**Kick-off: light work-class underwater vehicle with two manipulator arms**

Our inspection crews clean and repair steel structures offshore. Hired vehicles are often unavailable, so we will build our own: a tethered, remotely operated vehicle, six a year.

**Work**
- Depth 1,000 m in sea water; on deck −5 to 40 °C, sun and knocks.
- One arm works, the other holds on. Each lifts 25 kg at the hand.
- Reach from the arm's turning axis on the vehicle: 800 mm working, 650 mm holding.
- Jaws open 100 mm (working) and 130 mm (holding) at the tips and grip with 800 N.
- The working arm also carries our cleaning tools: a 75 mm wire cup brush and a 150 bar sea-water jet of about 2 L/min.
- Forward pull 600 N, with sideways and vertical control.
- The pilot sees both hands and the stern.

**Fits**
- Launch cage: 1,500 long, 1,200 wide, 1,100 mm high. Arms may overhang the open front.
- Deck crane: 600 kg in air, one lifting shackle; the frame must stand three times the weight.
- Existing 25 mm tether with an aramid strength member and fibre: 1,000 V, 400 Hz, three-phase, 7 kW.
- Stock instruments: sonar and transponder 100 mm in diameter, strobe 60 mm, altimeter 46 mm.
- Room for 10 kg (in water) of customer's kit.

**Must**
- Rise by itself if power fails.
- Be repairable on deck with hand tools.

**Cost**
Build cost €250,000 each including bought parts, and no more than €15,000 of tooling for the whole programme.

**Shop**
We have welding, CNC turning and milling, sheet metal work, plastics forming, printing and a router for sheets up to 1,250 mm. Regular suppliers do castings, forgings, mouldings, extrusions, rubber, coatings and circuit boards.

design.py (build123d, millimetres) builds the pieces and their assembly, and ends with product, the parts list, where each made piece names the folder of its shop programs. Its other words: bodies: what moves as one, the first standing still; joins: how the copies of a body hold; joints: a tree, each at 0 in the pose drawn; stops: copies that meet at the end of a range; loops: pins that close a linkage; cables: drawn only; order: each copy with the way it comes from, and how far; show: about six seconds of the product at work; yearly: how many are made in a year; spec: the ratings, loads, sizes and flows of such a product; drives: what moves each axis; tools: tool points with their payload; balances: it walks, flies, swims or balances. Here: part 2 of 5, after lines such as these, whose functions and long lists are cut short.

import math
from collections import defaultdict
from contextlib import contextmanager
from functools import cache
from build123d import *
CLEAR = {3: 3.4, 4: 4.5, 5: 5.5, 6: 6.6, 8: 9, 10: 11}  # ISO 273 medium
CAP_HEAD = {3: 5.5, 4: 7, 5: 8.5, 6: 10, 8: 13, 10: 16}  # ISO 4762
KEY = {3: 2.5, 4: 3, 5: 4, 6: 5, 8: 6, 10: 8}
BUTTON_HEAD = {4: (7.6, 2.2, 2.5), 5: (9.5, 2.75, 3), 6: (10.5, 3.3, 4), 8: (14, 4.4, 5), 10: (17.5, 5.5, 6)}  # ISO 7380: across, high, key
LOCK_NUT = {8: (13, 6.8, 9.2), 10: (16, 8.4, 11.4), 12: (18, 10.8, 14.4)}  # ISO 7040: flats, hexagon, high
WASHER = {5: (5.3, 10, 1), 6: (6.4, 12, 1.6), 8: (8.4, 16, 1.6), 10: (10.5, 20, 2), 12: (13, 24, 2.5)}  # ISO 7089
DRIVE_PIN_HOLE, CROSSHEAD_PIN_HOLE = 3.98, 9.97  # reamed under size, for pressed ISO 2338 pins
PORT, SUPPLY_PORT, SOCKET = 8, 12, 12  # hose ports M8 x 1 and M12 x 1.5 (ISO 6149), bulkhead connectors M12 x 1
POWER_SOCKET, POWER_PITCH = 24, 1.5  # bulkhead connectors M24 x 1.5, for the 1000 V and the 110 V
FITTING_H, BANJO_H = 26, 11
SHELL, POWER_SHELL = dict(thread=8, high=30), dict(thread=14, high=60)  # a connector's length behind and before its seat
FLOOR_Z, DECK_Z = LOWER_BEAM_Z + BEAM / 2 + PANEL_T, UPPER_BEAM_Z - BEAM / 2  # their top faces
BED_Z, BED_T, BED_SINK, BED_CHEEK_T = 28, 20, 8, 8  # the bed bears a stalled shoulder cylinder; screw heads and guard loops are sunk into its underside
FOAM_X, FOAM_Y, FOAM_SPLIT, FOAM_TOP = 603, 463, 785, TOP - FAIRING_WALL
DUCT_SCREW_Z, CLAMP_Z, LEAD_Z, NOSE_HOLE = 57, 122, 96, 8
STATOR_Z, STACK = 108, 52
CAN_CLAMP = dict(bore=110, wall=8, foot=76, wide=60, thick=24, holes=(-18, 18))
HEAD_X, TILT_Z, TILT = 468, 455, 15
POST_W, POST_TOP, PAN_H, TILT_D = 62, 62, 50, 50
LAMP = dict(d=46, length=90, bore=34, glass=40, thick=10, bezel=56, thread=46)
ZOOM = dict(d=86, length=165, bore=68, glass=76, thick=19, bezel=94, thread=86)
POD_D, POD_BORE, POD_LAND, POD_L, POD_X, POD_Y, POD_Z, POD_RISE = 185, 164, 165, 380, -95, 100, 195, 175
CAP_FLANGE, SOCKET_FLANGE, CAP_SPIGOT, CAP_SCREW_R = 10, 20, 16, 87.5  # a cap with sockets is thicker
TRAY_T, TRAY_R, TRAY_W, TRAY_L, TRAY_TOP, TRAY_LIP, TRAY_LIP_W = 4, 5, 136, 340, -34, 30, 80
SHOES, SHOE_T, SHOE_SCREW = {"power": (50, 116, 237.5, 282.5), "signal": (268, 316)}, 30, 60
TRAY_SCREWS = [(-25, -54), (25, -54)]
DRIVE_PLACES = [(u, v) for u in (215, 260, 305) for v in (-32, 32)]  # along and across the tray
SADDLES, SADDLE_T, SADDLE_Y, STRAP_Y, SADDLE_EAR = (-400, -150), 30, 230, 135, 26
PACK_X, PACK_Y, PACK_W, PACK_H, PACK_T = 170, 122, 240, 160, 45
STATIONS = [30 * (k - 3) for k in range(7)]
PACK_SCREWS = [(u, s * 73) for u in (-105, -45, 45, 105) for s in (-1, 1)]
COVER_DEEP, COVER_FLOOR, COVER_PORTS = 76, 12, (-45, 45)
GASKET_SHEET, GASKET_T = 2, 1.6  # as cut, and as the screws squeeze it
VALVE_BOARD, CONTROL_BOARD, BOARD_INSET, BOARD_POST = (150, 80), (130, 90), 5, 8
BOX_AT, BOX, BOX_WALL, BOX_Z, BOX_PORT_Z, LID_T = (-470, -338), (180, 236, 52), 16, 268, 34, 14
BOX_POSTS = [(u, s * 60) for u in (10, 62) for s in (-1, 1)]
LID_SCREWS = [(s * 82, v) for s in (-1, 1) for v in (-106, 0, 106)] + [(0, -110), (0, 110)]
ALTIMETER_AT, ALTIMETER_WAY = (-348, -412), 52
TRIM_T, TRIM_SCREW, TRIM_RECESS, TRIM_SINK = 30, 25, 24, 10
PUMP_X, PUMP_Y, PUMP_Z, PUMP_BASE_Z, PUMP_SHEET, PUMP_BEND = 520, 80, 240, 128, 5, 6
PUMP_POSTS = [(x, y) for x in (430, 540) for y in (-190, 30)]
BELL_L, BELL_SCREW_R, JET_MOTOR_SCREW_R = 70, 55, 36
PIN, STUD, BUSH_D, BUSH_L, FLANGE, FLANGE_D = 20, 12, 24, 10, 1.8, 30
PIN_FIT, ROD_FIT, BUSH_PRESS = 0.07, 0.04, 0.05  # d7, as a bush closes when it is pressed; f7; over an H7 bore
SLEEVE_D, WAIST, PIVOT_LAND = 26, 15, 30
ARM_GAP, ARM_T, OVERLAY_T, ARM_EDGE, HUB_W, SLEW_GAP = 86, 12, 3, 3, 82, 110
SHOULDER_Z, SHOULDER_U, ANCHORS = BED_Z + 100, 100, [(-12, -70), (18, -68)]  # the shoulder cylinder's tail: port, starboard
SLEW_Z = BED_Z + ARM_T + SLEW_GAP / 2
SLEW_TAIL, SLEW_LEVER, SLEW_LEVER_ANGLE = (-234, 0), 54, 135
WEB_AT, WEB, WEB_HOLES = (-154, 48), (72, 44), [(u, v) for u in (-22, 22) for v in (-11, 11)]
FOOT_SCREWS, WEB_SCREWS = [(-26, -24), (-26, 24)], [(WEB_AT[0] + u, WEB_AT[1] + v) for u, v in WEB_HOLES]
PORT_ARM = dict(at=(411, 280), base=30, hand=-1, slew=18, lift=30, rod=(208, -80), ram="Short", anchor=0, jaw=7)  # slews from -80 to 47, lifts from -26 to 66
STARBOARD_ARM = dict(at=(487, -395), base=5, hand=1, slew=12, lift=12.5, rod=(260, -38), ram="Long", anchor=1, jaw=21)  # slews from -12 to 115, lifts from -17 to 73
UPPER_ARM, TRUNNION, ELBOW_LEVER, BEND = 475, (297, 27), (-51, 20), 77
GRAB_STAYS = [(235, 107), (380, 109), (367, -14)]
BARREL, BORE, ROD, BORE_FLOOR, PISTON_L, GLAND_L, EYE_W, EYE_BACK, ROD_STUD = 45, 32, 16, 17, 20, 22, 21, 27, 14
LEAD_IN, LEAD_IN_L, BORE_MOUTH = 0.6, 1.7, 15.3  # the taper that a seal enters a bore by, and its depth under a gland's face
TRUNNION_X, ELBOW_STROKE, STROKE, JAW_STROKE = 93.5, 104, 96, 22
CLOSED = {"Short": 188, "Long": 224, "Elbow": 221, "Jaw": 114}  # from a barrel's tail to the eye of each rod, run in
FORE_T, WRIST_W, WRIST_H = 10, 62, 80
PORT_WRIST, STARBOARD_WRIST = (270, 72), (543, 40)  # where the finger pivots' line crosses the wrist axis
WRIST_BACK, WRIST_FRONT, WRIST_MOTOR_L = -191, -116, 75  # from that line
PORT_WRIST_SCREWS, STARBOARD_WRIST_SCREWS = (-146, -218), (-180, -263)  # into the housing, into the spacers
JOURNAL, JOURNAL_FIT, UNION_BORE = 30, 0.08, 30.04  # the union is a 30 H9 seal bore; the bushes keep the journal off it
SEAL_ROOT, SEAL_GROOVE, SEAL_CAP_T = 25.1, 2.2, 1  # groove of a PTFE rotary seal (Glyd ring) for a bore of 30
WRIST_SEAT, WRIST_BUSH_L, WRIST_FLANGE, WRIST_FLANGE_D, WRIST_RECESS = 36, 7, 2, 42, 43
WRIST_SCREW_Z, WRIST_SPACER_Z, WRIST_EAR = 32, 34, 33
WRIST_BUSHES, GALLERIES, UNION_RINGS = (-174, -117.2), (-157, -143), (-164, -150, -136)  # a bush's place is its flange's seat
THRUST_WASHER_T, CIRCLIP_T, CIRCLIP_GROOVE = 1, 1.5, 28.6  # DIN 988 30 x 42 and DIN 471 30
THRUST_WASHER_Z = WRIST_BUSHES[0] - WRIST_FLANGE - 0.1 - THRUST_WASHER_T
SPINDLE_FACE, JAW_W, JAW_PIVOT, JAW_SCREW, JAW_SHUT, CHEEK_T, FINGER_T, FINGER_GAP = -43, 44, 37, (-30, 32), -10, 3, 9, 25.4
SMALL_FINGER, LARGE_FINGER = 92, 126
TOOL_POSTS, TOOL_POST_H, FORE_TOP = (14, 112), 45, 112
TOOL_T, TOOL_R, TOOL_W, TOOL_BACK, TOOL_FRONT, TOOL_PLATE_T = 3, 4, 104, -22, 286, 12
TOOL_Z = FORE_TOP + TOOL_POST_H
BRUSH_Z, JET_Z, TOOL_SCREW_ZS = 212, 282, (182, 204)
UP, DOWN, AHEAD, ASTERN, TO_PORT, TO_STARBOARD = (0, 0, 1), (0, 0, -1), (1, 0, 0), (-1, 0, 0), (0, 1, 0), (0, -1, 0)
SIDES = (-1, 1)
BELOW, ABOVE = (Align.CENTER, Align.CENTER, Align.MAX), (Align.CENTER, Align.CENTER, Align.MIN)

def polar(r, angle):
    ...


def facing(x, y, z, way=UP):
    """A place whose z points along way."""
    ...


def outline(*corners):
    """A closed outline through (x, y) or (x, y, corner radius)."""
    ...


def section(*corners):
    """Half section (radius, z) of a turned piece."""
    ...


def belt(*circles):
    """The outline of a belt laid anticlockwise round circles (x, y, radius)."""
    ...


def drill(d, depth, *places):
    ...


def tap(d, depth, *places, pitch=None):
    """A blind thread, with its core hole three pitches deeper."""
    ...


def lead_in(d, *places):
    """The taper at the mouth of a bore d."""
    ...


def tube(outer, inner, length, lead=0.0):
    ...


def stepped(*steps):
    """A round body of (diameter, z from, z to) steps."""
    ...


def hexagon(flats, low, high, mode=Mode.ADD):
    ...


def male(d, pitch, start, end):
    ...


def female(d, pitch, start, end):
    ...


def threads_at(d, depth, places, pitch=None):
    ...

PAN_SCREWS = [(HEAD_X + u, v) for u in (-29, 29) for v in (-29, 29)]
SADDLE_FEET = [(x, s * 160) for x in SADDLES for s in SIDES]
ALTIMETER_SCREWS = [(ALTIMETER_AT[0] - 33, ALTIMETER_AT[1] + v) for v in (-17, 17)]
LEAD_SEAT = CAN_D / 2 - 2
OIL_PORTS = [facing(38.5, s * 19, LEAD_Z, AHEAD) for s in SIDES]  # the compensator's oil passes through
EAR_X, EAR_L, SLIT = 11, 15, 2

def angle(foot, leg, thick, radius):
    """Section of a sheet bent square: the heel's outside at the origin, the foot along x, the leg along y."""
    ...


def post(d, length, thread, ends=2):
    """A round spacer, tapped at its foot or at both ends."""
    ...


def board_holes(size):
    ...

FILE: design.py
# units on the trays: middle along and across the tray, then length, width and height; each has two ears
POWER_UNITS = {"Rectifier": [(83, 0, 130, 104, 78)], "Contactor": [(172, 0, 30, 56, 46)], "Thruster drive": [(u, v, 38, 44, 52) for u, v in DRIVE_PLACES]}
SIGNAL_UNITS = {"Fibre multiplexer": [(212, 0, 72, 96, 36)], "Low voltage supply": [(292, 0, 72, 100, 44)], "Heading sensor": [(26, 0, 22, 44, 16)]}
CONTROL_BOARD_U = 106
PLUG_PAIRS = {-46: ("starboard pack", "port pack"), -30: ("altimeter", "sonar"), -14: ("starboard post lamp", "port post lamp"),
              14: ("starboard stern lamp", "port stern lamp"), 30: ("notch lamp", "head lamps"), 46: ("pan", "tilt")}
CONTROL_PLUGS = {**{name: (u, s * 37) for u, pair in PLUG_PAIRS.items() for name, s in zip(pair, SIDES)},
                 "link": (-57, -15), "heading": (-57, 0), "depth": (-57, 16), "multiplexer": (57, -12), "supply": (58, 12)}
VALVE_PLUGS, VALVE_INLET = [(18 * (k - 3), -20) for k in range(7)], (24, 32)


def unit_ears(u, v, length, width, high):
    return [(u, v + s * (width / 2 + 5)) for s in SIDES]


def tray(units, shoes, board):
    """x along the housing from the cap, z = 0 its top face; the lip hangs down against the cap."""
    with BuildPart() as part:
        extrude(Rot(180, 0, 0) * (Plane.XZ * angle(TRAY_L, TRAY_LIP, TRAY_T, TRAY_R)), TRAY_LIP_W / 2, both=True)
        extrude(outline((14, -TRAY_W / 2, 3), (TRAY_L, -TRAY_W / 2, 3), (TRAY_L, TRAY_W / 2, 3), (14, TRAY_W / 2, 3)), -TRAY_T)
        drill(CLEAR[6], TRAY_T, *[facing(TRAY_T, u, v - TRAY_TOP, AHEAD) for u, v in TRAY_SCREWS])
        drill(4, TRAY_T, *[ear for places in units.values() for place in places for ear in unit_ears(*place)])
        drill(CLEAR[4], TRAY_T, *[(u, s * SHOE_SCREW) for u in shoes for s in SIDES])
        if board:
            drill(3, TRAY_T, *[(CONTROL_BOARD_U + u, v) for u, v in board_holes(CONTROL_BOARD)])
    return part.part


def make_power_tray():
    return tray(POWER_UNITS, SHOES["power"], False)


def make_signal_tray():
    return tray(SIGNAL_UNITS, SHOES["signal"], True)


def make_tray_shoe():  # carries a tray on the tube's bore and, through heat paste, leads its heat to the sea
    r = POD_BORE / 2 - 0.25
    with BuildPart() as part:
        with BuildSketch():
            with Locations((0, TRAY_T - TRAY_TOP - 0.2)):
                Circle(r)
            Rectangle(TRAY_W, r, align=(Align.CENTER, Align.MAX), mode=Mode.INTERSECT)
        extrude(amount=SHOE_T / 2, both=True)
        tap(4, 9.5, *[facing(s * SHOE_SCREW, 0, 0, TO_PORT) for s in SIDES])
    return part.part


def board(size):
    with BuildPart() as part:
        with BuildSketch():
            Rectangle(*size)
            with Locations(*board_holes(size)):
                Circle(1.6, mode=Mode.SUBTRACT)
        extrude(amount=1.6)
    return part.part


def make_controller_board():
    return board(CONTROL_BOARD)


def make_valve_driver_board():
    return board(VALVE_BOARD)


def make_pod_saddle():
    low = FLOOR_Z - POD_Z
    with BuildPart() as part:
        extrude(outline((-SADDLE_Y + 40, low), (SADDLE_Y - 40, low), (SADDLE_Y, -50, 20), (SADDLE_Y, -1), (-SADDLE_Y, -1), (-SADDLE_Y, -50, 20)), SADDLE_T / 2, both=True)
        drill(POD_D, SADDLE_T, *[(s * POD_Y, 0, SADDLE_T / 2) for s in SIDES])
        tap(8, 22, *[facing(s * (SADDLE_Y - SADDLE_EAR / 2), -1, 0, TO_PORT) for s in SIDES], *[facing(y, low, 0, TO_STARBOARD) for x, y in SADDLE_FEET[:2]])
    return part.part


def yoke_ear(end):
    return [(end, 1), (end, 21), (end - SADDLE_EAR, 21, 4.5)]


def ear_screws(end):
    return [facing(s * (end - SADDLE_EAR / 2), 21, 0, TO_PORT) for s in SIDES]


def make_pod_yoke():
    with BuildPart() as part:
        half = [*yoke_ear(SADDLE_Y), (SADDLE_Y - SADDLE_EAR, 62, 30), (STRAP_Y, 135, 30), (STRAP_Y, POD_RISE - 1)]
        extrude(outline(*half, *[(-c[0], *c[1:]) for c in half[::-1]]), SADDLE_T / 2, both=True)
        drill(POD_D, SADDLE_T, *[(s * POD_Y, 0, SADDLE_T / 2) for s in SIDES], (0, POD_RISE, SADDLE_T / 2))
        drill(CLEAR[8], 20, *ear_screws(SADDLE_Y))
        tap(8, 22, *[Pos(0, POD_RISE - 22) * p for p in ear_screws(STRAP_Y)])
    return part.part


def make_transformer_strap():
    with BuildPart() as part:
        half = [*yoke_ear(STRAP_Y), (STRAP_Y - SADDLE_EAR, 111, 85)]
        extrude(outline(*half, *[(-c[0], *c[1:]) for c in half[::-1]]), SADDLE_T / 2, both=True)
        drill(POD_D, SADDLE_T, (0, 0, SADDLE_T / 2))
        drill(CLEAR[8], 20, *ear_screws(STRAP_Y))
    return part.part


# ---------------------------------------------------------------- valve pack: z = 0 on the valves' face, y up
VALVE_SCREWS = [(-9, 18), (9, -18)]  # ports and screws of a face are not at the places that ISO 4401-02 gives
WORK_PORTS = [(-6, -23), (6, -38)]  # A and B: beside the station's middle, and depth under the face
GALLERY_Y, GALLERY_Z = 10, -12


def make_manifold():  # faces for NG3 valves
    with BuildPart() as part:
        Box(PACK_W, PACK_H, PACK_T, align=BELOW)
        for s in SIDES:  # pressure and tank galleries
            drill(SUPPLY_PORT - 1.5, PACK_W, facing(PACK_W / 2, s * GALLERY_Y, GALLERY_Z, AHEAD))
            drill(SUPPLY_PORT, 11, *[facing(e * PACK_W / 2, s * GALLERY_Y, GALLERY_Z, (e, 0, 0)) for e in SIDES])
            drill(4, -GALLERY_Z, *[(u, s * GALLERY_Y) for u in STATIONS])
        for beside, depth in WORK_PORTS:
            drill(4, -depth, *[(u + beside, 0) for u in STATIONS])
            drill(7, PACK_H / 2 + 3, *[facing(u + beside, PACK_H / 2, depth, TO_PORT) for u in STATIONS])
            drill(PORT, 9, *[facing(u + beside, PACK_H / 2, depth, TO_PORT) for u in STATIONS])
        tap(3, 7, *[(u + a, b) for u in STATIONS for a, b in VALVE_SCREWS])
        drill(CLEAR[5], PACK_T, *PACK_SCREWS)
        tap(6, 14, *[facing(u, -PACK_H / 2, 6 - PACK_T, TO_STARBOARD) for u in (-75, 75)])
    return part.part


def pack_rim():
    with BuildSketch() as sketch:
        RectangleRounded(PACK_W, PACK_H, 6)
        RectangleRounded(PACK_W - 16, PACK_H - 28, 11, mode=Mode.SUBTRACT)
    return sketch.sketch


def gasket(rim, screws):
    with BuildPart() as part:
        extrude(rim, GASKET_SHEET / 2, both=True)
        drill(CLEAR[5], GASKET_SHEET, *[(*p, GASKET_SHEET / 2) for p in screws])
    return part.part


def make_pack_gasket():
    return gasket(pack_rim(), PACK_SCREWS)


def make_pack_cover():  # filled with oil
    with BuildPart() as part:
        extrude(pack_rim(), COVER_DEEP)
        with BuildSketch(Plane.XY.offset(COVER_DEEP)):
            RectangleRounded(PACK_W, PACK_H, 6)
        extrude(amount=COVER_FLOOR)
        tap(5, 13, *[facing(*p, 0, DOWN) for p in PACK_SCREWS])
        tap(3, 7, *[facing(*p, COVER_DEEP, DOWN) for p in board_holes(VALVE_BOARD)])
        drill(SOCKET, 14, facing(0, PACK_H / 2, COVER_DEEP - 22, TO_PORT))
        drill(PORT, 14, *[facing(u, PACK_H / 2, COVER_DEEP - 22, TO_PORT) for u in COVER_PORTS])
        tap(6, 11, *[facing(u, -PACK_H / 2, COVER_DEEP + COVER_FLOOR / 2, TO_STARBOARD) for u in (-75, 75)])
    return part.part


# ---------------------------------------------------------------- tether junction box and small mounts
BOX_SOCKETS = [facing(u, BOX[1] / 2, BOX_PORT_Z, TO_PORT) for u in (-56, -23, 23)]  # fibre, transformer, tether
TERMINAL_X, TERMINALS, BOX_EARTH = -35, (40, 110, 26), (25, 0, BOX_WALL)


def box_rim():
    with BuildSketch() as sketch:
        RectangleRounded(BOX[0], BOX[1], 10)
        RectangleRounded(BOX[0] - 2 * BOX_WALL, BOX[1] - 2 * BOX_WALL, 11, mode=Mode.SUBTRACT)
    return sketch.sketch


def make_junction_box():  # filled with oil
    with BuildPart() as part:
        with BuildSketch():
            RectangleRounded(BOX[0], BOX[1], 10)
        extrude(amount=BOX_WALL)
        extrude(box_rim(), BOX[2])
        tap(5, 15, *[(*p, BOX[2]) for p in LID_SCREWS])
        drill(CLEAR[8], BOX_WALL, *[(*p, BOX_WALL) for p in BOX_POSTS])
        tap(6, 10, BOX_EARTH)
        tap(4, 10.5, *[(*p, BOX_WALL) for p in unit_ears(TERMINAL_X, 0, *TERMINALS)])
        drill(SOCKET, BOX_WALL, BOX_SOCKETS[0])
        drill(POWER_SOCKET, BOX_WALL, *BOX_SOCKETS[1:])
        drill(PORT, BOX_WALL, facing(-BOX[0] / 2, 50, BOX_PORT_Z, ASTERN))
    return part.part


def make_box_gasket():
    return gasket(box_rim(), LID_SCREWS)


def make_box_lid():
    with BuildPart() as part:
        with BuildSketch():
            RectangleRounded(BOX[0] + 16, BOX[1] + 16, 18)
        extrude(amount=LID_T)
        fillet(part.edges().group_by(Axis.Z)[-1], 8)
        drill(CLEAR[5], LID_T, *[(*p, LID_T) for p in LID_SCREWS])
    return part.part


def make_box_post():
    return post(18, BOX_Z - FLOOR_Z, 8)


def make_altimeter_block():
    with BuildPart() as part:
        with BuildSketch():
            RectangleRounded(88, 60, 6)
            Circle(23, mode=Mode.SUBTRACT)
            Rectangle(50, SLIT, align=(Align.MIN, Align.CENTER), mode=Mode.SUBTRACT)
        extrude(amount=44)
        drill(CLEAR[6], 44, *[(x - ALTIMETER_AT[0], y - ALTIMETER_AT[1], 44) for x, y in ALTIMETER_SCREWS])
        drill(CLEAR[6], 30, facing(33, -30, 22, TO_STARBOARD))
        tap(6, 47, facing(33, -30, 22, TO_STARBOARD))
    return part.part


# ---------------------------------------------------------------- jet pump: z along its shaft, toward the motor
BELL_SCREWS = [polar(BELL_SCREW_R, 45 + 90 * k) for k in range(4)]
JET_MOTOR_SCREWS = [polar(JET_MOTOR_SCREW_R, 90 * k) for k in range(4)]


def make_pump_bracket():
    """In the vehicle's axes, with the origin at the outside of its heel."""
    low = PUMP_BASE_Z - PUMP_SHEET
    rise, reach = PUMP_Z - low, 320
    with BuildPart() as part:
        extrude(Rot(0, 0, -90) * (Plane.XZ * angle(reach, rise + 80, PUMP_SHEET, PUMP_BEND)), 130, both=True)
        extrude(Plane.XZ * outline((-125, 0), (76, 0), (76, rise + 76, 74), (-76, rise + 76, 70), (-125, 40, 10), (-125, 20)), reach, mode=Mode.INTERSECT)
        extrude(outline((-125, 1), (-125, -reach, 10), (10, -reach, 20), (76, -190, 20), (76, 1)), rise + 80, mode=Mode.INTERSECT)
        drill(CLEAR[8], PUMP_SHEET, *[(x - PUMP_X, y - PUMP_Y, PUMP_SHEET) for x, y in PUMP_POSTS])
        drill(60.5, PUMP_SHEET, facing(0, 0, rise, TO_PORT))
        drill(CLEAR[8], PUMP_SHEET, *[facing(u, 0, rise + v, TO_PORT) for u, v in BELL_SCREWS])
    return part.part


def make_pump_post():
    return post(18, PUMP_BASE_Z - PUMP_SHEET - BED_Z, 8)


def make_bell_housing():
    with BuildPart() as part:
        revolve(section((30.03, 0), (64, 0), (65, 1), (65, 11), (64, 12), (45, 12, 2), (45, BELL_L - 1), (44, BELL_L), (25.5, BELL_L), (25, BELL_L - 0.5), (25, 12), (30.03, 8)), Axis.Z)
        drill(CLEAR[8], 12, *[(*p, 12) for p in BELL_SCREWS])
        tap(6, 14, *[(*p, BELL_L) for p in JET_MOTOR_SCREWS])
        drill(14, 24, facing(0, 45, 24, TO_PORT))  # for the coupling's key
    return part.part


def make_pump_coupling():
    with BuildPart() as part:
        add(tube(36, 16, 44, 0.5))
        drill(6, 18, *[facing(0, 18, z, TO_PORT) for z in (10, 34)])
    return part.part


# ---------------------------------------------------------------- cylinders: x along the rod, 0 at the tail pin, y along the pins
def barrel_ports(stroke):
    return BORE_FLOOR + 4, BORE_FLOOR + PISTON_L + stroke - 4


def barrel(stroke, trunnion=False):
    half, mouth = BARREL / 2, BORE_FLOOR + PISTON_L + stroke + GLAND_L
    with BuildPart() as part:
        if trunnion:
            extrude(Plane.XZ * outline((8, -half), (mouth, -half), (mouth, half), (8, half)), half, both=True)
            with Locations(facing(TRUNNION_X, 0, 0, TO_PORT)):
                Cylinder(18, HUB_W)
            drill(BUSH_D, BUSH_L + 2, *[facing(TRUNNION_X, s * HUB_W / 2, 0, (0, s, 0)) for s in SIDES])
        else:
            extrude(Plane.XZ * outline((-half, -half, 22), (mouth, -half), (mouth, half), (-half, half, 22)), half, both=True)
            drill(BUSH_D, BARREL, facing(0, half, 0, TO_PORT))
        drill(BORE, mouth - BORE_FLOOR, facing(mouth, 0, 0, AHEAD))
        drill(36, 13, facing(mouth, 0, 0, AHEAD))  # M36 x 1.5
        drill(34.5, BORE_MOUTH, facing(mouth, 0, 0, AHEAD))
        lead_in(BORE, facing(mouth - BORE_MOUTH, 0, 0, AHEAD))
        drill(PORT, 10, *[(x, 0, half) for x in barrel_ports(stroke)])
    return part.part


def make_cylinder_barrel():
    return barrel(STROKE)


def make_trunnion_barrel():
    return barrel(ELBOW_STROKE, trunnion=True)


def make_gland():
    r = ROD / 2
    with BuildPart() as part:
        revolve(section((r, -GLAND_L), (15.5, -GLAND_L), (15.97, -21.5), (15.97, -20.4), (14.5, -20.4), (14.5, -17.4), (15.97, -17.4), (15.97, -12), (17, -12), (18, -11),
                        (18, -3), (16.8, -3), (16.8, 0), (21, 0), (21, 4.5), (20.5, 5), (11, 5), (11, 1), (r, 1), (r, -10), (11, -10), (11, -14), (r, -14)), Axis.Z)
        drill(4.1, 3, *[(s * 16.5, 0, 5) for s in SIDES])  # for a pin spanner
    return part.part


def make_piston():
    r = BORE / 2 - 0.1
    with BuildPart() as part:
        revolve(section((6, 0), (r - 0.5, 0), (r, 0.5), (r, 2), (14.5, 2), (14.5, 6), (r, 6), (r, 8), (13, 8), (13, 12), (r, 12), (r, PISTON_L - 0.5),
                        (r - 0.5, PISTON_L), (6.5, PISTON_L), (6.1, PISTON_L - 1.1), (6.1, PISTON_L - 3), (6, PISTON_L - 3)), Axis.Z)
    return part.part


def rod_length(kind):
    return CLOSED[kind] - EYE_BACK - BORE_FLOOR - PISTON_L


def rod(kind):
    """z = 0 on the piston's face, where an O-ring lies in the undercut; M12 at both ends, set with thread lock."""
    top, r = rod_length(kind), (ROD - ROD_FIT) / 2
    with BuildPart() as part:
        revolve(section((0, -18), (4.8, -18), (6, -16.8), (6, -3), (4.7, -3), (4.7, 0), (r - 0.5, 0), (r, 1.5), (r, top - 1.5), (r - 0.5, top), (4.7, top), (4.7, top + 2),
                        (6, top + 2), (6, top + ROD_STUD - 1.2), (4.8, top + ROD_STUD), (0, top + ROD_STUD)), Axis.Z)
    return part.part


def make_short_rod():
    return rod("Short")


def make_long_rod():
    return rod("Long")


def make_elbow_rod():
    return rod("Elbow")


def make_jaw_rod():
    return rod("Jaw")


def make_rod_eye():
    with BuildPart() as part:
        extrude(belt((0, 0, 18), (1 - EYE_BACK, 11, 1), (1 - EYE_BACK, -11, 1)), EYE_W / 2, both=True)
        drill(BUSH_D, EYE_W, (0, 0, EYE_W / 2))
        drill(12, EYE_BACK, facing(-EYE_BACK, 0, 0, ASTERN))
    return part.part


def make_bush():
    r = (BUSH_D + BUSH_PRESS) / 2
    with BuildPart() as part:
        revolve(section((PIN / 2, -BUSH_L), (r - 0.4, -BUSH_L), (r, 1 - BUSH_L), (r, 0), (FLANGE_D / 2, 0), (FLANGE_D / 2, FLANGE), (PIN / 2 + 0.4, FLANGE), (PIN / 2, FLANGE - 0.4)), Axis.Z)
    return part.part


def stud_end(at, length):
    """From the pin's shoulder at z = at to the tip of its M12 stud."""
    r = (PIN - PIN_FIT) / 2
    return [(r, at - 0.5), (r - 0.3, at), (STUD / 2, at), (STUD / 2, at + length - 1.2), (STUD / 2 - 1.2, at + length), (0, at + length)]


ARM_STUD, SLEW_STUD = 33, 30


def stay_pin(gap, stud):
    end = stud_end(gap / 2, stud)
    with BuildPart() as part:
        revolve(section(*end, *[(r, -z) for r, z in end[::-1]]), Axis.Z)
    return part.part


def make_arm_pin():
    return stay_pin(ARM_GAP, ARM_STUD)


def make_pivot_pin():  # of a shoulder or the elbow; the cylinder passes its waist at the end of the stroke
    with BuildPart() as part:
        add(stay_pin(ARM_GAP, ARM_STUD))
        revolve(section((PIN / 2, -PIVOT_LAND), (WAIST / 2, 6 - PIVOT_LAND), (WAIST / 2, PIVOT_LAND - 6), (PIN / 2, PIVOT_LAND)), Axis.Z, mode=Mode.SUBTRACT)
    return part.part


def make_slew_pin():
    return stay_pin(SLEW_GAP, SLEW_STUD)


def make_trunnion_pin():
    r = (PIN - PIN_FIT) / 2
    with BuildPart() as part:
        revolve(section((0, -13), (r - 0.5, -13), (r, -12.5), *stud_end(0, ARM_STUD)), Axis.Z)
    return part.part


def make_cylinder_pin():
    with BuildPart() as part:
        Cylinder((PIN - PIN_FIT) / 2, HUB_W - 1)
        chamfer(part.edges().filter_by(GeomType.CIRCLE), 1)
    return part.part


EYE_FORK, TAIL_FORK = EYE_W + 4, BARREL + 4
LONG_SLEEVE, SHORT_SLEEVE = (ARM_GAP - EYE_FORK) / 2, (WRIST_W - EYE_FORK) / 2


def make_long_sleeve():
    return tube(SLEEVE_D, PIN + 0.2, LONG_SLEEVE, 0.4)


def make_short_sleeve():
    return tube(SLEEVE_D, PIN + 0.2, SHORT_SLEEVE, 0.4)


# ---------------------------------------------------------------- arm links: x along the link, plates lying flat with y up
def make_slew_plate():
    with BuildPart() as part:
        extrude(belt((0, 0, 40), (*WEB_SCREWS[3], 16), (*WEB_SCREWS[1], 16), (*SLEW_TAIL, 30), (-30, -18, 22.5)), ARM_T / 2, both=True)
        drill(STUD + 0.1, ARM_T, *[(*p, ARM_T / 2) for p in ((0, 0), SLEW_TAIL)])
        drill(10, ARM_T, *[(*p, ARM_T / 2) for p in FOOT_SCREWS])
        drill(CLEAR[10], ARM_T, *[(*p, ARM_T / 2) for p in WEB_SCREWS])
    return part.part


def make_slew_web():  # leads the arm's tilting moment from the upper plate to the bed
    with BuildPart() as part:
        with BuildSketch():
            RectangleRounded(*WEB, 8)
        extrude(amount=SLEW_GAP / 2, both=True)
        tap(10, 23, *[facing(*p, s * SLEW_GAP / 2, (0, 0, s)) for p in WEB_HOLES for s in SIDES])
    return part.part


LINK_H = SLEW_GAP - 4
LINK_SHOULDER = (SHOULDER_U, SHOULDER_Z - SLEW_Z)
LINK_ANCHORS = [(LINK_SHOULDER[0] + u, LINK_SHOULDER[1] + v) for u, v in ANCHORS]
LINK_NOSE = LINK_ANCHORS[1][0] + 18
LEVER_AT = polar(SLEW_LEVER, SLEW_LEVER_ANGLE)
LEVER_SET_Z = 28


def make_slew_link():
    """z along the slew axis, 0 on the slew cylinder; a lever on each side and two anchor holes let it serve both arms."""
    half, top, (u, v) = HUB_W / 2, LINK_H / 2, LEVER_AT
    with BuildPart() as part:
        rear = [(LINK_NOSE, half), (18, half, 20), (u + 2, v + 18, 20), (u - 17, v + 12, 14)]
        extrude(outline(*rear, *[(c[0], -c[1], *c[2:]) for c in rear[::-1]]), top, both=True)
        extrude(Plane.XZ * outline((-70, -top), (LINK_NOSE, -top, 15), (LINK_NOSE, -25, 15), (SHOULDER_U + 20, 15, 30), (SHOULDER_U + 20, top, 19), (-70, top)), 70, both=True, mode=Mode.INTERSECT)
        extrude(outline((60, -TAIL_FORK / 2, 9), (140, -TAIL_FORK / 2), (140, TAIL_FORK / 2), (60, TAIL_FORK / 2, 9)), top, both=True, mode=Mode.SUBTRACT)
        extrude(Plane.XZ * outline((-70, -EYE_FORK / 2), (34, -EYE_FORK / 2, 9), (34, EYE_FORK / 2, 9), (-70, EYE_FORK / 2)), 70, both=True, mode=Mode.SUBTRACT)
        drill(BUSH_D, LINK_H, (0, 0, top))
        drill(PIN, LINK_H, *[(u, s * v, top) for s in SIDES])
        drill(BUSH_D, HUB_W, facing(LINK_SHOULDER[0], half, LINK_SHOULDER[1], TO_PORT))
        drill(PIN, HUB_W, *[facing(x, half, z, TO_PORT) for x, z in LINK_ANCHORS])
        drill(5, 17, *[facing(u - 17, s * v, LEVER_SET_Z, ASTERN) for s in SIDES], *[facing(x, half - 8, -top, DOWN) for x, _ in LINK_ANCHORS])
    return part.part


UPPER_PINS = [(0, 0), PORT_ARM["rod"], (UPPER_ARM, 0), TRUNNION]

GRAB_PINS = [(0, 0), STARBOARD_ARM["rod"], *GRAB_STAYS]


def wrist_screws(wrist, screws):
    return [(wrist[0] + u, wrist[1] + s * v) for u, v in zip(screws, (WRIST_SCREW_Z, WRIST_SPACER_Z)) for s in SIDES]


def arm_plate(shape, pins, screws=()):
    with BuildPart() as part:
        extrude(shape, ARM_T / 2, both=True)
        fillet(part.edges().group_by(Axis.Z)[0] + part.edges().group_by(Axis.Z)[-1], ARM_EDGE)
        drill(STUD + 0.1, ARM_T, *[(*p, ARM_T / 2) for p in pins])
        if screws:
            drill(CLEAR[6], ARM_T, *[(*p, ARM_T / 2) for p in screws])
    return part.part


def make_upper_arm_plate():
    return arm_plate(belt(*[(*p, 30) for p in UPPER_PINS]), UPPER_PINS)


def make_upper_arm_truss():
    with BuildSketch() as windows:
        add(belt(*[(*p, 7) for p in UPPER_PINS]))
        for a, b in (((146, 36), PORT_ARM["rod"]), (PORT_ARM["rod"], TRUNNION), (TRUNNION, (346, -56))):
            add(belt((*a, 7), (*b, 7)), mode=Mode.SUBTRACT)
        with Locations(*UPPER_PINS):
            Circle(22, mode=Mode.SUBTRACT)
        fillet(windows.vertices(), 2.5)
    with BuildPart() as part:
        extrude(belt(*[(*p, 25) for p in UPPER_PINS]), OVERLAY_T / 2, both=True)
        extrude(windows.sketch, OVERLAY_T, both=True, mode=Mode.SUBTRACT)
        drill(STUD + 0.5, OVERLAY_T, *[(*p, OVERLAY_T / 2) for p in UPPER_PINS])
    return part.part


def make_grab_arm_plate():
    shape = belt((0, 0, 32), (252, -34, 32), (366, -42, 26), (384, 104, 28), (236, 104, 28))
    return arm_plate(shape, GRAB_PINS, wrist_screws(STARBOARD_WRIST, STARBOARD_WRIST_SCREWS))


def make_grab_arm_overlay():
    with BuildPart() as part:
        extrude(belt((0, 0, 27), (*STARBOARD_ARM["rod"], 19), (370, -14, 16), (384, 111, 15), (236, 108, 18)), OVERLAY_T / 2, both=True)
        for window in ([(30, -17, 4), (198, -33, 4), (212, 99, 4), (34, 29, 4)], [(239, -34, 4), (251, -34, 4), (261, 56, 4), (249, 56, 4)],
                       [(323, -20, 4), (335, -20, 4), (344, 56, 4), (332, 56, 4)], [(292, 66, 4), (350, 66, 4), (354, 112, 4), (258, 112, 4), (258, 88, 4), (292, 88, 4)]):
            extrude(outline(*window), OVERLAY_T, both=True, mode=Mode.SUBTRACT)
        drill(STUD + 0.5, OVERLAY_T, *[(*p, OVERLAY_T / 2) for p in GRAB_PINS])
        drill(CLEAR[6], OVERLAY_T, *[(*p, OVERLAY_T / 2) for p in wrist_screws(STARBOARD_WRIST, STARBOARD_WRIST_SCREWS)])
    return part.part


def make_wrist_packer():
    with BuildPart() as part:
        extrude(outline((-276, -43, 6), (WRIST_FRONT - 4, -43, 6), (WRIST_FRONT - 4, 43, 6), (-276, 43, 6)), ARM_T / 2, both=True)
        drill(CLEAR[6], ARM_T, *[(*p, ARM_T / 2) for p in wrist_screws((0, 0), STARBOARD_WRIST_SCREWS)])
    return part.part


FORE_BACK = ELBOW_LEVER[0] - 18


def make_forearm_plate():
    low = PORT_WRIST[1] - WRIST_H / 2 - 2
    with BuildPart() as part:
        extrude(outline((-20, -27, 24), (52, -30, 22), (56, low, 8), (192, low, 8), (192, FORE_TOP, 8), (-42, FORE_TOP, 16), (-44, 48, 12), (FORE_BACK, ELBOW_LEVER[1] + 18, 10), (FORE_BACK, ELBOW_LEVER[1] - 18, 10)),
                FORE_T / 2, both=True)
        for window in ([(-30, 56, 5), (-8, 56, 5), (-8, 96, 5), (-30, 96, 5)], [(4, 56, 5), (22, 56, 5), (22, 92, 5), (4, 92, 5)]):
            extrude(outline(*window), FORE_T, both=True, mode=Mode.SUBTRACT)
        drill(BUSH_D, FORE_T, (0, 0, FORE_T / 2))
        drill(PIN, FORE_T, (*ELBOW_LEVER, FORE_T / 2))
        drill(CLEAR[6], FORE_T, *[(*p, FORE_T / 2) for p in wrist_screws(PORT_WRIST, PORT_WRIST_SCREWS)])
        drill(5, 18, facing(FORE_BACK, ELBOW_LEVER[1], 0, ASTERN))
        tap(5, 10, *[facing(x, FORE_TOP, 0, TO_PORT) for x in TOOL_POSTS])
    return part.part


def make_wrist_spacer():
    return post(12, WRIST_W, 6)


# ---------------------------------------------------------------- wrist and jaw: z along the wrist, 0 at the finger pivots, y toward the single finger
UNION_PORTS = [(x, s * 7) for x, s in zip(GALLERIES, SIDES)]


def make_wrist_housing():
    rear, front = WRIST_BUSHES
    seat = WRIST_BUSH_L + 0.2
    with BuildPart() as part:
        with BuildSketch(Plane.XY.offset(WRIST_BACK)):
            RectangleRounded(WRIST_W, WRIST_H, 2)
        extrude(amount=WRIST_FRONT - WRIST_BACK)
        drill(UNION_BORE, WRIST_FRONT - WRIST_BACK, (0, 0, WRIST_FRONT))
        for face, depth in ((facing(0, 0, WRIST_FRONT), WRIST_FRONT - front), (facing(0, 0, WRIST_BACK, DOWN), rear - WRIST_BACK)):
            drill(WRIST_RECESS, depth, face)
            drill(WRIST_SEAT, depth + seat, face)
        lead_in(UNION_BORE, (0, 0, front - seat))
        drill(4, 23, facing(9, -WRIST_H / 2, WRIST_BACK + 8, TO_STARBOARD))  # floods and drains the room behind the union
        tap(6, 12, *[facing(0, s * WRIST_EAR, WRIST_BACK, DOWN) for s in SIDES])
        tap(6, 12, *[facing(e * WRIST_W / 2, s * WRIST_SCREW_Z, z, (e, 0, 0)) for e in SIDES for s in SIDES for z in (PORT_WRIST_SCREWS[0], STARBOARD_WRIST_SCREWS[0])])
        tap(PORT, 8, *[facing(u, WRIST_H / 2, z, TO_PORT) for z, u in UNION_PORTS], pitch=1)
        drill(4, WRIST_H / 2 - 5, *[facing(u, WRIST_H / 2, z, TO_PORT) for z, u in UNION_PORTS])
    return part.part


def make_wrist_bush():  # runs in sea water
    r, bore = (WRIST_SEAT + BUSH_PRESS) / 2, JOURNAL / 2
    with BuildPart() as part:
        revolve(section((bore + 0.3, -WRIST_BUSH_L), (r - 0.4, -WRIST_BUSH_L), (r, 1 - WRIST_BUSH_L), (r, 0), (WRIST_FLANGE_D / 2, 0), (WRIST_FLANGE_D / 2, WRIST_FLANGE),
                        (bore, WRIST_FLANGE), (bore, 0.3 - WRIST_BUSH_L)), Axis.Z)
        lead_in(JOURNAL, (0, 0, WRIST_FLANGE))
    return part.part


JAW_FLOOR = SPINDLE_FACE - GLAND_L - PISTON_L - JAW_STROKE
CROSS_WAY_Z = JAW_FLOOR - 4
SPINDLE_PLUGS = [facing(0, -5, -162, DOWN), facing(0, -30, CROSS_WAY_Z, TO_STARBOARD), facing(0, -22.4, SPINDLE_FACE), facing(0, -30, SPINDLE_FACE - GLAND_L - 2, TO_STARBOARD)]


def make_jaw_spindle():
    """The wrist's shaft, the rotary union and the jaw's cylinder in one."""
    land, gallery, mouth = (JOURNAL - JOURNAL_FIT) / 2, 13.5, SPINDLE_FACE - BORE_MOUTH
    grooves = sorted([(z, SEAL_ROOT / 2, SEAL_GROOVE / 2) for z in UNION_RINGS] + [(z, gallery, 1.5) for z in GALLERIES] + [(THRUST_WASHER_Z - CIRCLIP_T / 2, CIRCLIP_GROOVE / 2, 0.8)])
    journal = [p for z, r, w in grooves for p in ((land, z - w), (r, z - w), (r, z + w), (land, z + w))]
    with BuildPart() as part:
        revolve(section((8.01, -186), (land - 0.5, -186), (land, -185.5), *journal, (land, WRIST_FRONT + 1, 1), (29, WRIST_FRONT + 1),
                        (30, WRIST_FRONT + 2), (30, -62), (45, -47), (45, -22), (22, -22), (22, SPINDLE_FACE), (18, SPINDLE_FACE), (18, SPINDLE_FACE - 12),
                        (18.3, SPINDLE_FACE - 12), (18.3, mouth), (BORE / 2, mouth), (BORE / 2, JAW_FLOOR), (0, JAW_FLOOR), (0, -162), (8.01, -162)), Axis.Z)
        lead_in(BORE, (0, 0, mouth))
        with Locations((0, 0, SPINDLE_FACE)):
            Box(100, 50, 30, align=ABOVE, mode=Mode.SUBTRACT)
        with Locations(*[(s * (JAW_W / 2 + 20), 0, -62) for s in SIDES]):
            Box(40, 100, 50, align=ABOVE, mode=Mode.SUBTRACT)
        with Locations((0, 0, -180)):
            Box(JOURNAL + 2, 5.1, 6, align=BELOW, mode=Mode.SUBTRACT)  # takes the motor's cross pin
        drill(6, JAW_W, *[facing(JAW_W / 2, s * JAW_SCREW[1], JAW_SCREW[0], AHEAD) for s in SIDES])
        drill(3.3, JAW_FLOOR - GALLERIES[1] + 2, (0, 5, JAW_FLOOR))  # oil to open
        drill(2.5, gallery - 4, facing(0, gallery, GALLERIES[1], TO_PORT), facing(0, -gallery, GALLERIES[0], TO_STARBOARD))
        for plug, core, depth in zip(SPINDLE_PLUGS, (10, 8, 26, 7.5), (51, 27, SPINDLE_FACE - CROSS_WAY_Z, 16)):  # oil to shut
            drill(5, 5, plug)
            drill(4.2, core, plug)
            drill(4, depth, plug)
    return part.part


def make_crosshead():
    with BuildPart() as part:
        extrude(outline((-EYE_BACK, -11), (10, -11, 9), (10, 11, 9), (-EYE_BACK, 11)), FINGER_GAP / 2 - 0.3, both=True)
        extrude(Plane.XZ * outline((-13, -FINGER_T / 2 - 0.3, 3.5), (15, -FINGER_T / 2 - 0.3), (15, FINGER_T / 2 + 0.3), (-13, FINGER_T / 2 + 0.3, 3.5)), 12, both=True, mode=Mode.SUBTRACT)
        drill(CROSSHEAD_PIN_HOLE, FINGER_GAP, (0, 0, FINGER_GAP / 2))
        drill(12, 18.5, facing(-EYE_BACK, 0, 0, ASTERN))
        drill(10.3, 21.2, facing(-EYE_BACK, 0, 0, ASTERN))
    return part.part


SLOT_ANGLE = math.degrees(math.atan2(-JAW_PIVOT, JAW_SHUT))


def finger_stay(length):
    return 0.36 * length, -1


def finger(length):
    """Drawn shut: the pivot at the origin, the tip on the wrist's axis."""
    axis = -JAW_PIVOT
    if length > 100:
        bite = [(length - 20, axis, 1), (length - 27, axis + 7, 3.5), (length - 34, axis + 1, 1), (length - 46, axis + 9, 8), (46, axis + 6, 3), (34, axis + 18, 8)]
    else:
        bite = [(length - 12, axis, 1), (length - 17, axis + 16, 7), (length - 36, axis + 17, 7), (length - 42, axis + 2, 2), (36, axis + 3, 2), (28, axis + 18, 6)]
    with BuildPart() as part:
        extrude(outline((-13, 13, 12), (0.52 * length, 10, 30), (length - 6, axis + 24, 18), (length, axis, 1.5), *bite, (9, axis + 18, 6), (-2, axis - 15, 9),
                        (-22, axis - 9, 9), (-19.5, axis + 6, 10), (-10.5, -20, 15)), FINGER_T / 2, both=True)
        with BuildSketch():
            with Locations(polar(JAW_PIVOT + 1, SLOT_ANGLE)):
                SlotCenterToCenter(4, 10.2, rotation=SLOT_ANGLE)
        extrude(amount=FINGER_T, both=True, mode=Mode.SUBTRACT)
        drill(12.1, FINGER_T, (0, 0, FINGER_T / 2))
        drill(CLEAR[6], FINGER_T, (*finger_stay(length), FINGER_T / 2))
    return part.part


def make_small_finger():
    return finger(SMALL_FINGER)


def make_large_finger():
    return finger(LARGE_FINGER)


CHEEK_SCREWS = [(u, s * v) for u, v in ((0, JAW_PIVOT), JAW_SCREW) for s in SIDES]


def cheek(back, front, low, high):
    with BuildPart() as part:
        extrude(outline((back, -low, 6), (front, -high, 8), (front, high, 8), (back, low, 6)), CHEEK_T / 2, both=True)
        drill(CLEAR[6], CHEEK_T, *[(*p, CHEEK_T / 2) for p in CHEEK_SCREWS])
    return part.part


def make_small_jaw_cheek():
    return cheek(-39, 10, 43, 47)


def make_large_jaw_cheek():
    return cheek(-46, 13, 40, 53)


def make_finger_pivot():
    return post(12, JAW_W, 6)


def make_finger_stay():
    return post(12, FINGER_GAP, 6)


FINGER_COLLAR = (JAW_W - FINGER_T) / 2 - 0.2


def make_finger_collar():
    return tube(18, 12.2, FINGER_COLLAR, 0.3)


# ---------------------------------------------------------------- brush and jet on the port forearm, in the forearm's axes
TOOL_PLATE_X = TOOL_FRONT - TOOL_PLATE_T / 2 - 4
TOOL_FEET = [(x, s * (WRIST_W + FORE_T) / 2) for x in TOOL_POSTS for s in SIDES]
TOOL_FLANK = [(TOOL_BACK, 0), (TOOL_FRONT, 0), (TOOL_FRONT, 60, 5), (228, 60, 10), (196, 30, 10), (TOOL_BACK, 30, 5)]


def make_tool_post():
    with BuildPart() as part:
        revolve(section((0, -8), (2, -8), (2.5, -7.5), (2.5, -1.5), (1.9, -1.5), (1.9, 0), (6, 0), (6, TOOL_POST_H), (0, TOOL_POST_H)), Axis.Z)
        tap(6, 13, (0, 0, TOOL_POST_H))
    return part.part


def make_tool_channel():
    half, t, r = TOOL_W / 2, TOOL_T, TOOL_R
    with BuildPart() as part:
        extrude(Plane.YZ.offset(TOOL_BACK) * outline((-half, 60), (-half, 0, r + t), (half, 0, r + t), (half, 60), (half - t, 60), (half - t, t, r), (t - half, t, r), (t - half, 60)),
                TOOL_FRONT - TOOL_BACK)
        extrude(Plane.XZ * outline(*TOOL_FLANK), half, both=True, mode=Mode.INTERSECT)
        drill(CLEAR[6], t, *[(*p, t) for p in TOOL_FEET])
        drill(CLEAR[6], TOOL_W, *[facing(TOOL_PLATE_X, half, z - TOOL_Z, TO_PORT) for z in TOOL_SCREW_ZS])
    return part.part


def make_tool_plate():
    """Lies flat, y up from the forearm's pin."""
    half, low = TOOL_W / 2 - TOOL_T, TOOL_Z + TOOL_T + 5
    with BuildPart() as part:
        extrude(outline((-half, low, 3), (half, low, 3), (half, 228, 15), (18, JET_Z + 18, 14), (-18, JET_Z + 18, 14), (-half, 228, 15)), TOOL_PLATE_T / 2, both=True)
        drill(24, TOOL_PLATE_T, (0, BRUSH_Z, TOOL_PLATE_T / 2))
        drill(CLEAR[5], TOOL_PLATE_T, *[(s * 18, BRUSH_Z, TOOL_PLATE_T / 2) for s in SIDES])
        drill(16, TOOL_PLATE_T, (0, JET_Z, TOOL_PLATE_T / 2))  # M16 x 1.5
        tap(6, 11, *[facing(s * half, z, 0, (s, 0, 0)) for s in SIDES for z in TOOL_SCREW_ZS])
    return part.part


def make_jet_nozzle():
    with BuildPart() as part:
        revolve(section((4, -12), (7, -12), (8, -11), (8, -3), (6.8, -3), (6.8, 0), (14, 0), (14, 34, 60), (8, 68, 3), (3, 68), (3, 56), (3.5, 56), (3.5, -3), (4, -3)), Axis.Z)
    return part.part


# ---------------------------------------------------------------- bought parts
def cap_screw(d, length):
    with BuildPart() as part:
        Cylinder(CAP_HEAD[d] / 2, d, align=ABOVE)
        Cylinder(d / 2, length, align=BELOW)
        hexagon(KEY[d], 0.45 * d, d, Mode.SUBTRACT)
    return part.part


def button_screw(d, length):
    across, high, key = BUTTON_HEAD[d]
    with BuildPart() as part:
        revolve(section((0, -length), (d / 2, -length), (d / 2, 0), (across / 2, 0), (across / 2, 0.15 * high), (0.4 * across, 0.6 * high), (0.25 * across, high), (0, high)), Axis.Z)
        hexagon(key, 0.4 * high, high, Mode.SUBTRACT)
    return part.part


def set_screw(d, length):
    with BuildPart() as part:
        Cylinder(d / 2, length, align=BELOW)
        hexagon(d / 2, -0.4 * min(d, length), 0, Mode.SUBTRACT)
    return part.part


def taper_plug(d, length, deep):
    with BuildPart() as part:
        add(stepped((d, -deep, length - deep)))
        hexagon(d / 2, length - deep - 4, length - deep, Mode.SUBTRACT)
    return part.part


def jet_orifice():
    with BuildPart() as part:
        hexagon(8, 0, 3)
        Cylinder(3, 7, align=BELOW)
        drill(0.6, 3, (0, 0, 3))
        drill(3, 7, (0, 0, 0))
    return part.part


def lock_nut(d):
    flats, body, high = LOCK_NUT[d]
    with BuildPart() as part:
        hexagon(flats, 0, body)
        Cylinder(0.45 * flats, high, align=ABOVE)
        drill(d, high, (0, 0, high))
    return part.part


def washer(d):
    return tube(WASHER[d][1], WASHER[d][0], WASHER[d][2])


def washer_screw(d, length):
    with BuildPart() as part:
        with Locations((0, 0, WASHER[d][2])):
            add(cap_screw(d, length))
        add(stepped((WASHER[d][1], 0, WASHER[d][2])))
    return part.part


LUG_REACH, LUG_H = 10, 6


def earth_lug():
    with BuildPart() as part:
        extrude(belt((0, 0, WASHER[6][1] / 2), (LUG_REACH, 0, 3)), WASHER[6][2])
        with Locations((LUG_REACH, 0)):
            Cylinder(2.5, LUG_H, align=ABOVE)
        drill(WASHER[6][0], WASHER[6][2], (0, 0, WASHER[6][2]))
    return part.part


def o_ring(bore, cord):
    with BuildPart() as part:
        Torus((bore + cord) / 2, cord / 2)
    return part.part


def seal_cap():
    with BuildPart() as part:
        Cylinder(UNION_BORE / 2, SEAL_GROOVE - 0.1)
        Cylinder(UNION_BORE / 2 - SEAL_CAP_T, SEAL_GROOVE, mode=Mode.SUBTRACT)
    return part.part


def eye_nut():  # DIN 582 M10
    with BuildPart() as part:
        Cylinder(12.5, 13, align=ABOVE)
        with Locations(facing(0, 0, 26, TO_PORT)):
            Torus(17.5, 4)
        drill(10, 14, (0, 0, 14))
    return part.part


def hose_fitting(thread):
    with BuildPart() as part:
        hexagon(thread + 5, 0, 9)
        add(stepped((thread, -0.75 * thread, 0), (thread + 2.5, 9, FITTING_H)))
        drill(thread - 5, FITTING_H + thread, (0, 0, FITTING_H))
    return part.part


def restrictor(orifice):
    with BuildPart() as part:
        add(hose_fitting(PORT))
        add(tube(PORT - 4, orifice, 1))
    return part.part


def banjo_fitting():
    with BuildPart() as part:
        add(stepped((PORT, -6, 0), (14, 0, BANJO_H + 4)))
        hexagon(12, BANJO_H + 4, BANJO_H + 8)
        drill(3, BANJO_H + 6, facing(0, 0, -6, DOWN))
    return part.part


def connector():
    return stepped((SOCKET, -SHELL["thread"], 0), (17, 0, 6), (20, 6, 20), (13, 20, SHELL["high"]))


def power_connector():
    with BuildPart() as part:
        hexagon(32, 0, 8)
        add(stepped((POWER_SOCKET, -POWER_SHELL["thread"], 0), (36, 8, 36), (30, 36, 50), (22, 50, POWER_SHELL["high"])))
    return part.part


def stator():
    with BuildPart() as part:
        revolve(section((24.5, 0), (26, 0), (26, -6), (36, -6), (36, 0), (39.98, 0), (39.98, STACK), (36, STACK), (36, STACK + 6), (26, STACK + 6), (26, STACK), (24.5, STACK)), Axis.Z)
    return part.part


def optic_module(optic, lens):
    """LED engine with its reflector, or camera with its lens; it fills the body up to the glass."""
    r, high = optic["bore"] / 2 - 0.1, optic["length"] - 12.5
    with BuildPart() as part:
        revolve(section((0, 8), (r - 5, 8), (r - 5, 0), (r, 0), (r, high), (r - 2, high), (lens / 2, high - 12), (lens / 2, high - 6), (0, high - 6)), Axis.Z)
    return part.part


def eared_unit(length, width, high):
    with BuildPart() as part:
        Box(length, width, high, align=ABOVE)
        Box(min(length, 14), width + 20, 3, align=ABOVE)
        drill(CLEAR[4], 3, *[(*p, 3) for p in unit_ears(0, 0, length, width, high)])
    return part.part


def transformer():
    r, end = POD_BORE / 2 - 0.2, POD_L / 2 - CAP_SPIGOT - 0.1
    with BuildPart() as part:
        revolve(section((0, 20 - end), (60, 20 - end), (66, -end), (r, -end), (r, end), (66, end), (60, end - 20), (0, end - 20)), Axis.Z)
    return part.part


def board_post():
    with BuildPart() as part:
        hexagon(5.5, 0, BOARD_POST)
        Cylinder(1.5, 5, align=BELOW)
        drill(3, 6, (0, 0, BOARD_POST))
    return part.part


def solenoid_valve():
    with BuildPart() as part:
        Box(29, 46, 34, align=ABOVE)
        with Locations(facing(0, 0, 18, TO_PORT)):
            Cylinder(14, 122)
        drill(CLEAR[3], 34, *[(a, b, 34) for a, b in VALVE_SCREWS])
    return part.part


def flanged_motor(d, length, spigot, shaft, flange, holes, hole, ports, cavity=20):
    """A hydraulic motor's case: z = 0 on its mounting face, the body behind it, ports in its back."""
    with BuildPart() as part:
        add(stepped((d, -length, 0), (spigot, 0, 4)))
        if flange:
            extrude(flange, -8)
        drill(shaft + 0.1, cavity + 4, (0, 0, 4))
        drill(hole, 8 if flange else 10, *holes)
        drill(PORT, 8, *motor_ports(length, ports))
    return part.part


def motor_ports(length, apart):
    return [facing(s * apart, 0, -length, DOWN) for s in SIDES]


def wrist_motor():
    return flanged_motor(52, WRIST_MOTOR_L, WRIST_RECESS - 0.1, 16, belt((0, WRIST_EAR, 7), (-8, 0, 18.5), (0, -WRIST_EAR, 7), (8, 0, 18.5)), [(0, s * WRIST_EAR) for s in SIDES], CLEAR[6], 12)


def wrist_motor_shaft():
    with BuildPart() as part:
        add(stepped((16, -20, 28)))
        with Locations(facing(0, 0, 8.4, AHEAD)):
            Cylinder(2.5, 23.5)
    return part.part


def brush_motor():
    return flanged_motor(48, 96, 23.95, 12, None, [(s * 18, 0) for s in SIDES], 5, 11)


def jet_motor():
    with BuildPart() as part:
        add(flanged_motor(56, 190, 49.95, 16, belt(*[(*p, 9) for p in JET_MOTOR_SCREWS]), JET_MOTOR_SCREWS, CLEAR[6], 16))
        with BuildSketch(Plane.XY.offset(-48)):
            RectangleRounded(84, 84, 16)
        extrude(amount=-130)
    return part.part


JET_PUMP_PORT = facing(0, 66, -40, TO_PORT)


def jet_pump():
    with BuildPart() as part:
        add(stepped((60, 0, PUMP_SHEET + 4), (132, -84, 0), (124, -140, -84)))
        for z in range(-134, -88, 8):  # the strainer's ribs
            add(stepped((132, z - 4, z)))
        drill(16.1, 20 + PUMP_SHEET + 4, (0, 0, PUMP_SHEET + 4))
        drill(8, 16, *BELL_SCREWS)
        drill(PORT, 9, JET_PUMP_PORT)
        drill(16, 1, JET_PUMP_PORT)
    return part.part


def cup_brush():
    with BuildPart() as part:
        revolve(section((0, 14), (6, 14), (6, 0), (11, 0), (11, 8), (28, 10, 8), (32, 30), (37.5, 60), (29, 60), (23, 24), (0, 24)), Axis.Z)
    return part.part


PAN_PORTS = [Rot(0, 0, 180 + s * 22) * facing(31, 0, -32, AHEAD) for s in SIDES]


def pan_actuator():
    with BuildPart() as part:
        Cylinder(31, PAN_H, align=BELOW)
        with BuildSketch():
            RectangleRounded(74, 74, 8)
        extrude(amount=-8)
        drill(CLEAR[6], 8, *[(x - HEAD_X, y) for x, y in PAN_SCREWS])
        drill(20.1, 36, facing(0, 0, -PAN_H, DOWN))
        drill(PORT, 7, *PAN_PORTS)
    return part.part


def tilt_actuator():
    with BuildPart() as part:
        Cylinder(TILT_D / 2, POST_W)
        drill(16.1, POST_W, (0, 0, POST_W / 2))
    return part.part


def insert(d, length, thread, depth):
    with BuildPart() as part:
        Cylinder(d / 2, length, align=BELOW)
        drill(thread, depth, (0, 0, 0))
    return part.part


def circlip():
    with BuildPart() as part:
        add(tube(CIRCLIP_GROOVE + 7, CIRCLIP_GROOVE, CIRCLIP_T))
        Box(20, 3, 4, align=(Align.MIN, Align.CENTER, Align.CENTER), mode=Mode.SUBTRACT)
    return part.part


def flatted_shaft(d, low, high, flats, turn=0):
    """A bought unit's output shaft, with flats (z, length) on the side that lies turn from x."""
    with BuildPart() as part:
        add(stepped((d, low, high)))
        for z, length in flats:
            with Locations(Rot(0, 0, turn) * Pos(d / 2, 0, z)):
                Box(2, d, length, mode=Mode.SUBTRACT)
    return part.part


POWER_UNIT_PORTS = [facing(u, -30, 215) for u in (-28, -9, 9, 28)]
RESERVOIR_PORT = facing(-23, -46, 170, TO_STARBOARD)
POWER_UNIT_SOCKET = facing(0, -25, -130, DOWN)
COMPENSATOR_PORTS = [facing(u, -25, 70) for u in (-20, 20)]


def power_unit():
    with BuildPart() as part:
        add(stepped((CAN_CLAMP["bore"], -130, 120), (84, 120, 145)))
        with Locations((0, -7, 145)):
            Box(78, 78, 70, align=ABOVE)
        drill(PORT, 8, *POWER_UNIT_PORTS, RESERVOIR_PORT)
        drill(SOCKET, 9, POWER_UNIT_SOCKET)
    return part.part


def compensator():
    with BuildPart() as part:
        add(stepped((CAN_CLAMP["bore"], -108, 70), (14, -112, -108)))
        drill(PORT, 8, *COMPENSATOR_PORTS)
    return part.part


def well_unit(well, *head):
    """An instrument whose body fills its well and whose head stands above the fairing."""
    return stepped((well - 1, 0, FOAM_TOP - FOAM_SPLIT), *[(d, FOAM_TOP - FOAM_SPLIT + a, FOAM_TOP - FOAM_SPLIT + b) for d, a, b in head])


def trim_weight():
    with BuildPart() as part:
        Box(60, 105, TRIM_T, align=ABOVE)
        for d, deep in ((CLEAR[6], TRIM_T), (TRIM_RECESS, TRIM_SINK)):
            drill(d, deep, *[(0, s * TRIM_SCREW, TRIM_T) for s in SIDES])
    return part.part


# ---------------------------------------------------------------- pieces
STEEL, ALLOY, SHEET_ALLOY, BRONZE, ACETAL = "stainless steel 316", "aluminium 6061-T6", "aluminium 5052-H32", "phosphor bronze", "acetal (POM)"
BRIGHT, ANODISED, CREAM, YELLOW, BLACK, GREY_RUBBER = "stainless steel", "#1c1e24 anodised", "#e4e0cc plastic", "#f6e000 plastic", "#232325 plastic", "#62646c plastic"
NATURAL = "#c9cbce anodised"
PIECES = {}


def made(material, finish, *names, **more):
    for name in names:
        PIECES[name] = {"folder": name.lower().replace(" ", "_"), "material": material, "finish": finish, **more}


def bought(name, what, finish=BRIGHT, material=STEEL, **more):
    PIECES[name] = {"bought": what, "finish": finish, "material": material, **more}
    return name


def cap(d, length):
    return bought(f"Cap screw M{d}x{length}, nylon patch", f"ISO4762 M{d}x{length}")


def button(d, length):
    return bought(f"Button screw M{d}x{length}, nylon patch", f"ISO7380 M{d}x{length}")


def grub(d, length):
    return bought(f"Set screw M{d}x{length}, nylon patch", f"ISO4026 M{d}x{length}")


def nut(d):
    return bought(f"Lock nut M{d}", f"ISO7040 M{d}")


def shim(d):
    return bought(f"Washer M{d}", f"ISO7089 M{d}")


def ring(bore, cord):
    return bought(f"O-ring {bore}x{cord}", f"ORING {bore}x{cord}", "black rubber", "rubber NBR")


made("PP", CREAM, "Starboard side plate", "Port side plate", "Floor", "Deck")
made("rubber EPDM", GREY_RUBBER, "Upper fender", "Lower fender", "End fender")
made("rubber NBR", "black rubber", "Pack gasket", "Box gasket")
made("ASA", YELLOW, "Fairing")
made("foam", YELLOW, "Lower float block", "Upper float block", "Belly float block")
made("zinc", "zinc", "Anode")
made("PA12", "#333336 plastic", "Duct")
made("PA12", "#4a4a4e plastic", "Right propeller", "Left propeller")
made("HDPE", BLACK, "Pod saddle", "Pod yoke", "Transformer strap")
made(ACETAL, BLACK, "Altimeter block")
made(ACETAL, "#c8503c plastic", "Box lid")
made(ACETAL, "white plastic", "Long sleeve", "Short sleeve", "Finger collar")
made("FR4", "green plastic", "Controller board", "Valve driver board")
made(ALLOY, NATURAL, "Beam tube", "Beam end", "Arm bed", "Bed cheek", "Guard loop", "Head post", "Pump post")
made(SHEET_ALLOY, NATURAL, "Pump bracket")
made(ALLOY, ANODISED, "Pod tube", "Blind cap", "Transformer cap", "Power cap", "Signal cap")
made(STEEL, BRIGHT, "Lift beam tube", "Lift beam end", "Lift spine", "Float washer", "Grille", "Guard ring", "Strobe guard ring", "Guard leg", "Guard hub",
     "Strobe guard leg", "Strobe guard top", "Tether socket", "Thruster hanger", "Notch post",
     "Box post", "Pump coupling", "Cylinder pin", "Upper arm truss", "Grab arm overlay", "Wrist spacer", "Small jaw cheek", "Large jaw cheek", "Finger pivot", "Finger stay")
made(ALLOY, ANODISED, "Thruster clamp", "Can clamp", "Lamp clamp", "Manifold", "Pack cover", "Junction box", "Bell housing", "Slew plate", "Slew web", "Slew link", "Upper arm plate", "Grab arm plate",
     "Wrist packer", "Forearm plate", "Wrist housing", "Small finger", "Large finger")
made(ALLOY, "#77787c anodised", "Camera cradle", "Twin cradle")
made(SHEET_ALLOY, "aluminium", "Power tray", "Signal tray")
made(ALLOY, "aluminium", "Tray shoe")
made(SHEET_ALLOY, ANODISED, "Tool channel")
made(BRONZE, "bronze", "Bush")
made(STEEL, BRIGHT, "Tether pin", threads=[male(10, 1.5, -33, -48)])
made(ALLOY, "#2c2c30 anodised", "Thruster housing", threads=[female(84, 1.5, 177, 168), female(SOCKET, 1, (LEAD_SEAT, 0, LEAD_Z), (37, 0, LEAD_Z)), *threads_at(PORT, 7, OIL_PORTS, 1)])
made(ALLOY, "#2c2c30 anodised", "Thruster nose", threads=[male(84, 1.5, 168, 174.5)])
made(STEEL, BRIGHT, "Thruster shaft", threads=[male(10, 1.5, -31, -16)])
for name, optic in (("Lamp", LAMP), ("Zoom camera", ZOOM)):
    made(ALLOY, NATURAL, name + " body", threads=[male(optic["d"], 1, optic["length"], optic["length"] - 10), female(SOCKET, 1, 0, 12)])
    made(ALLOY, NATURAL, name + " bezel", threads=[female(optic["d"], 1, -10, -2.9)])
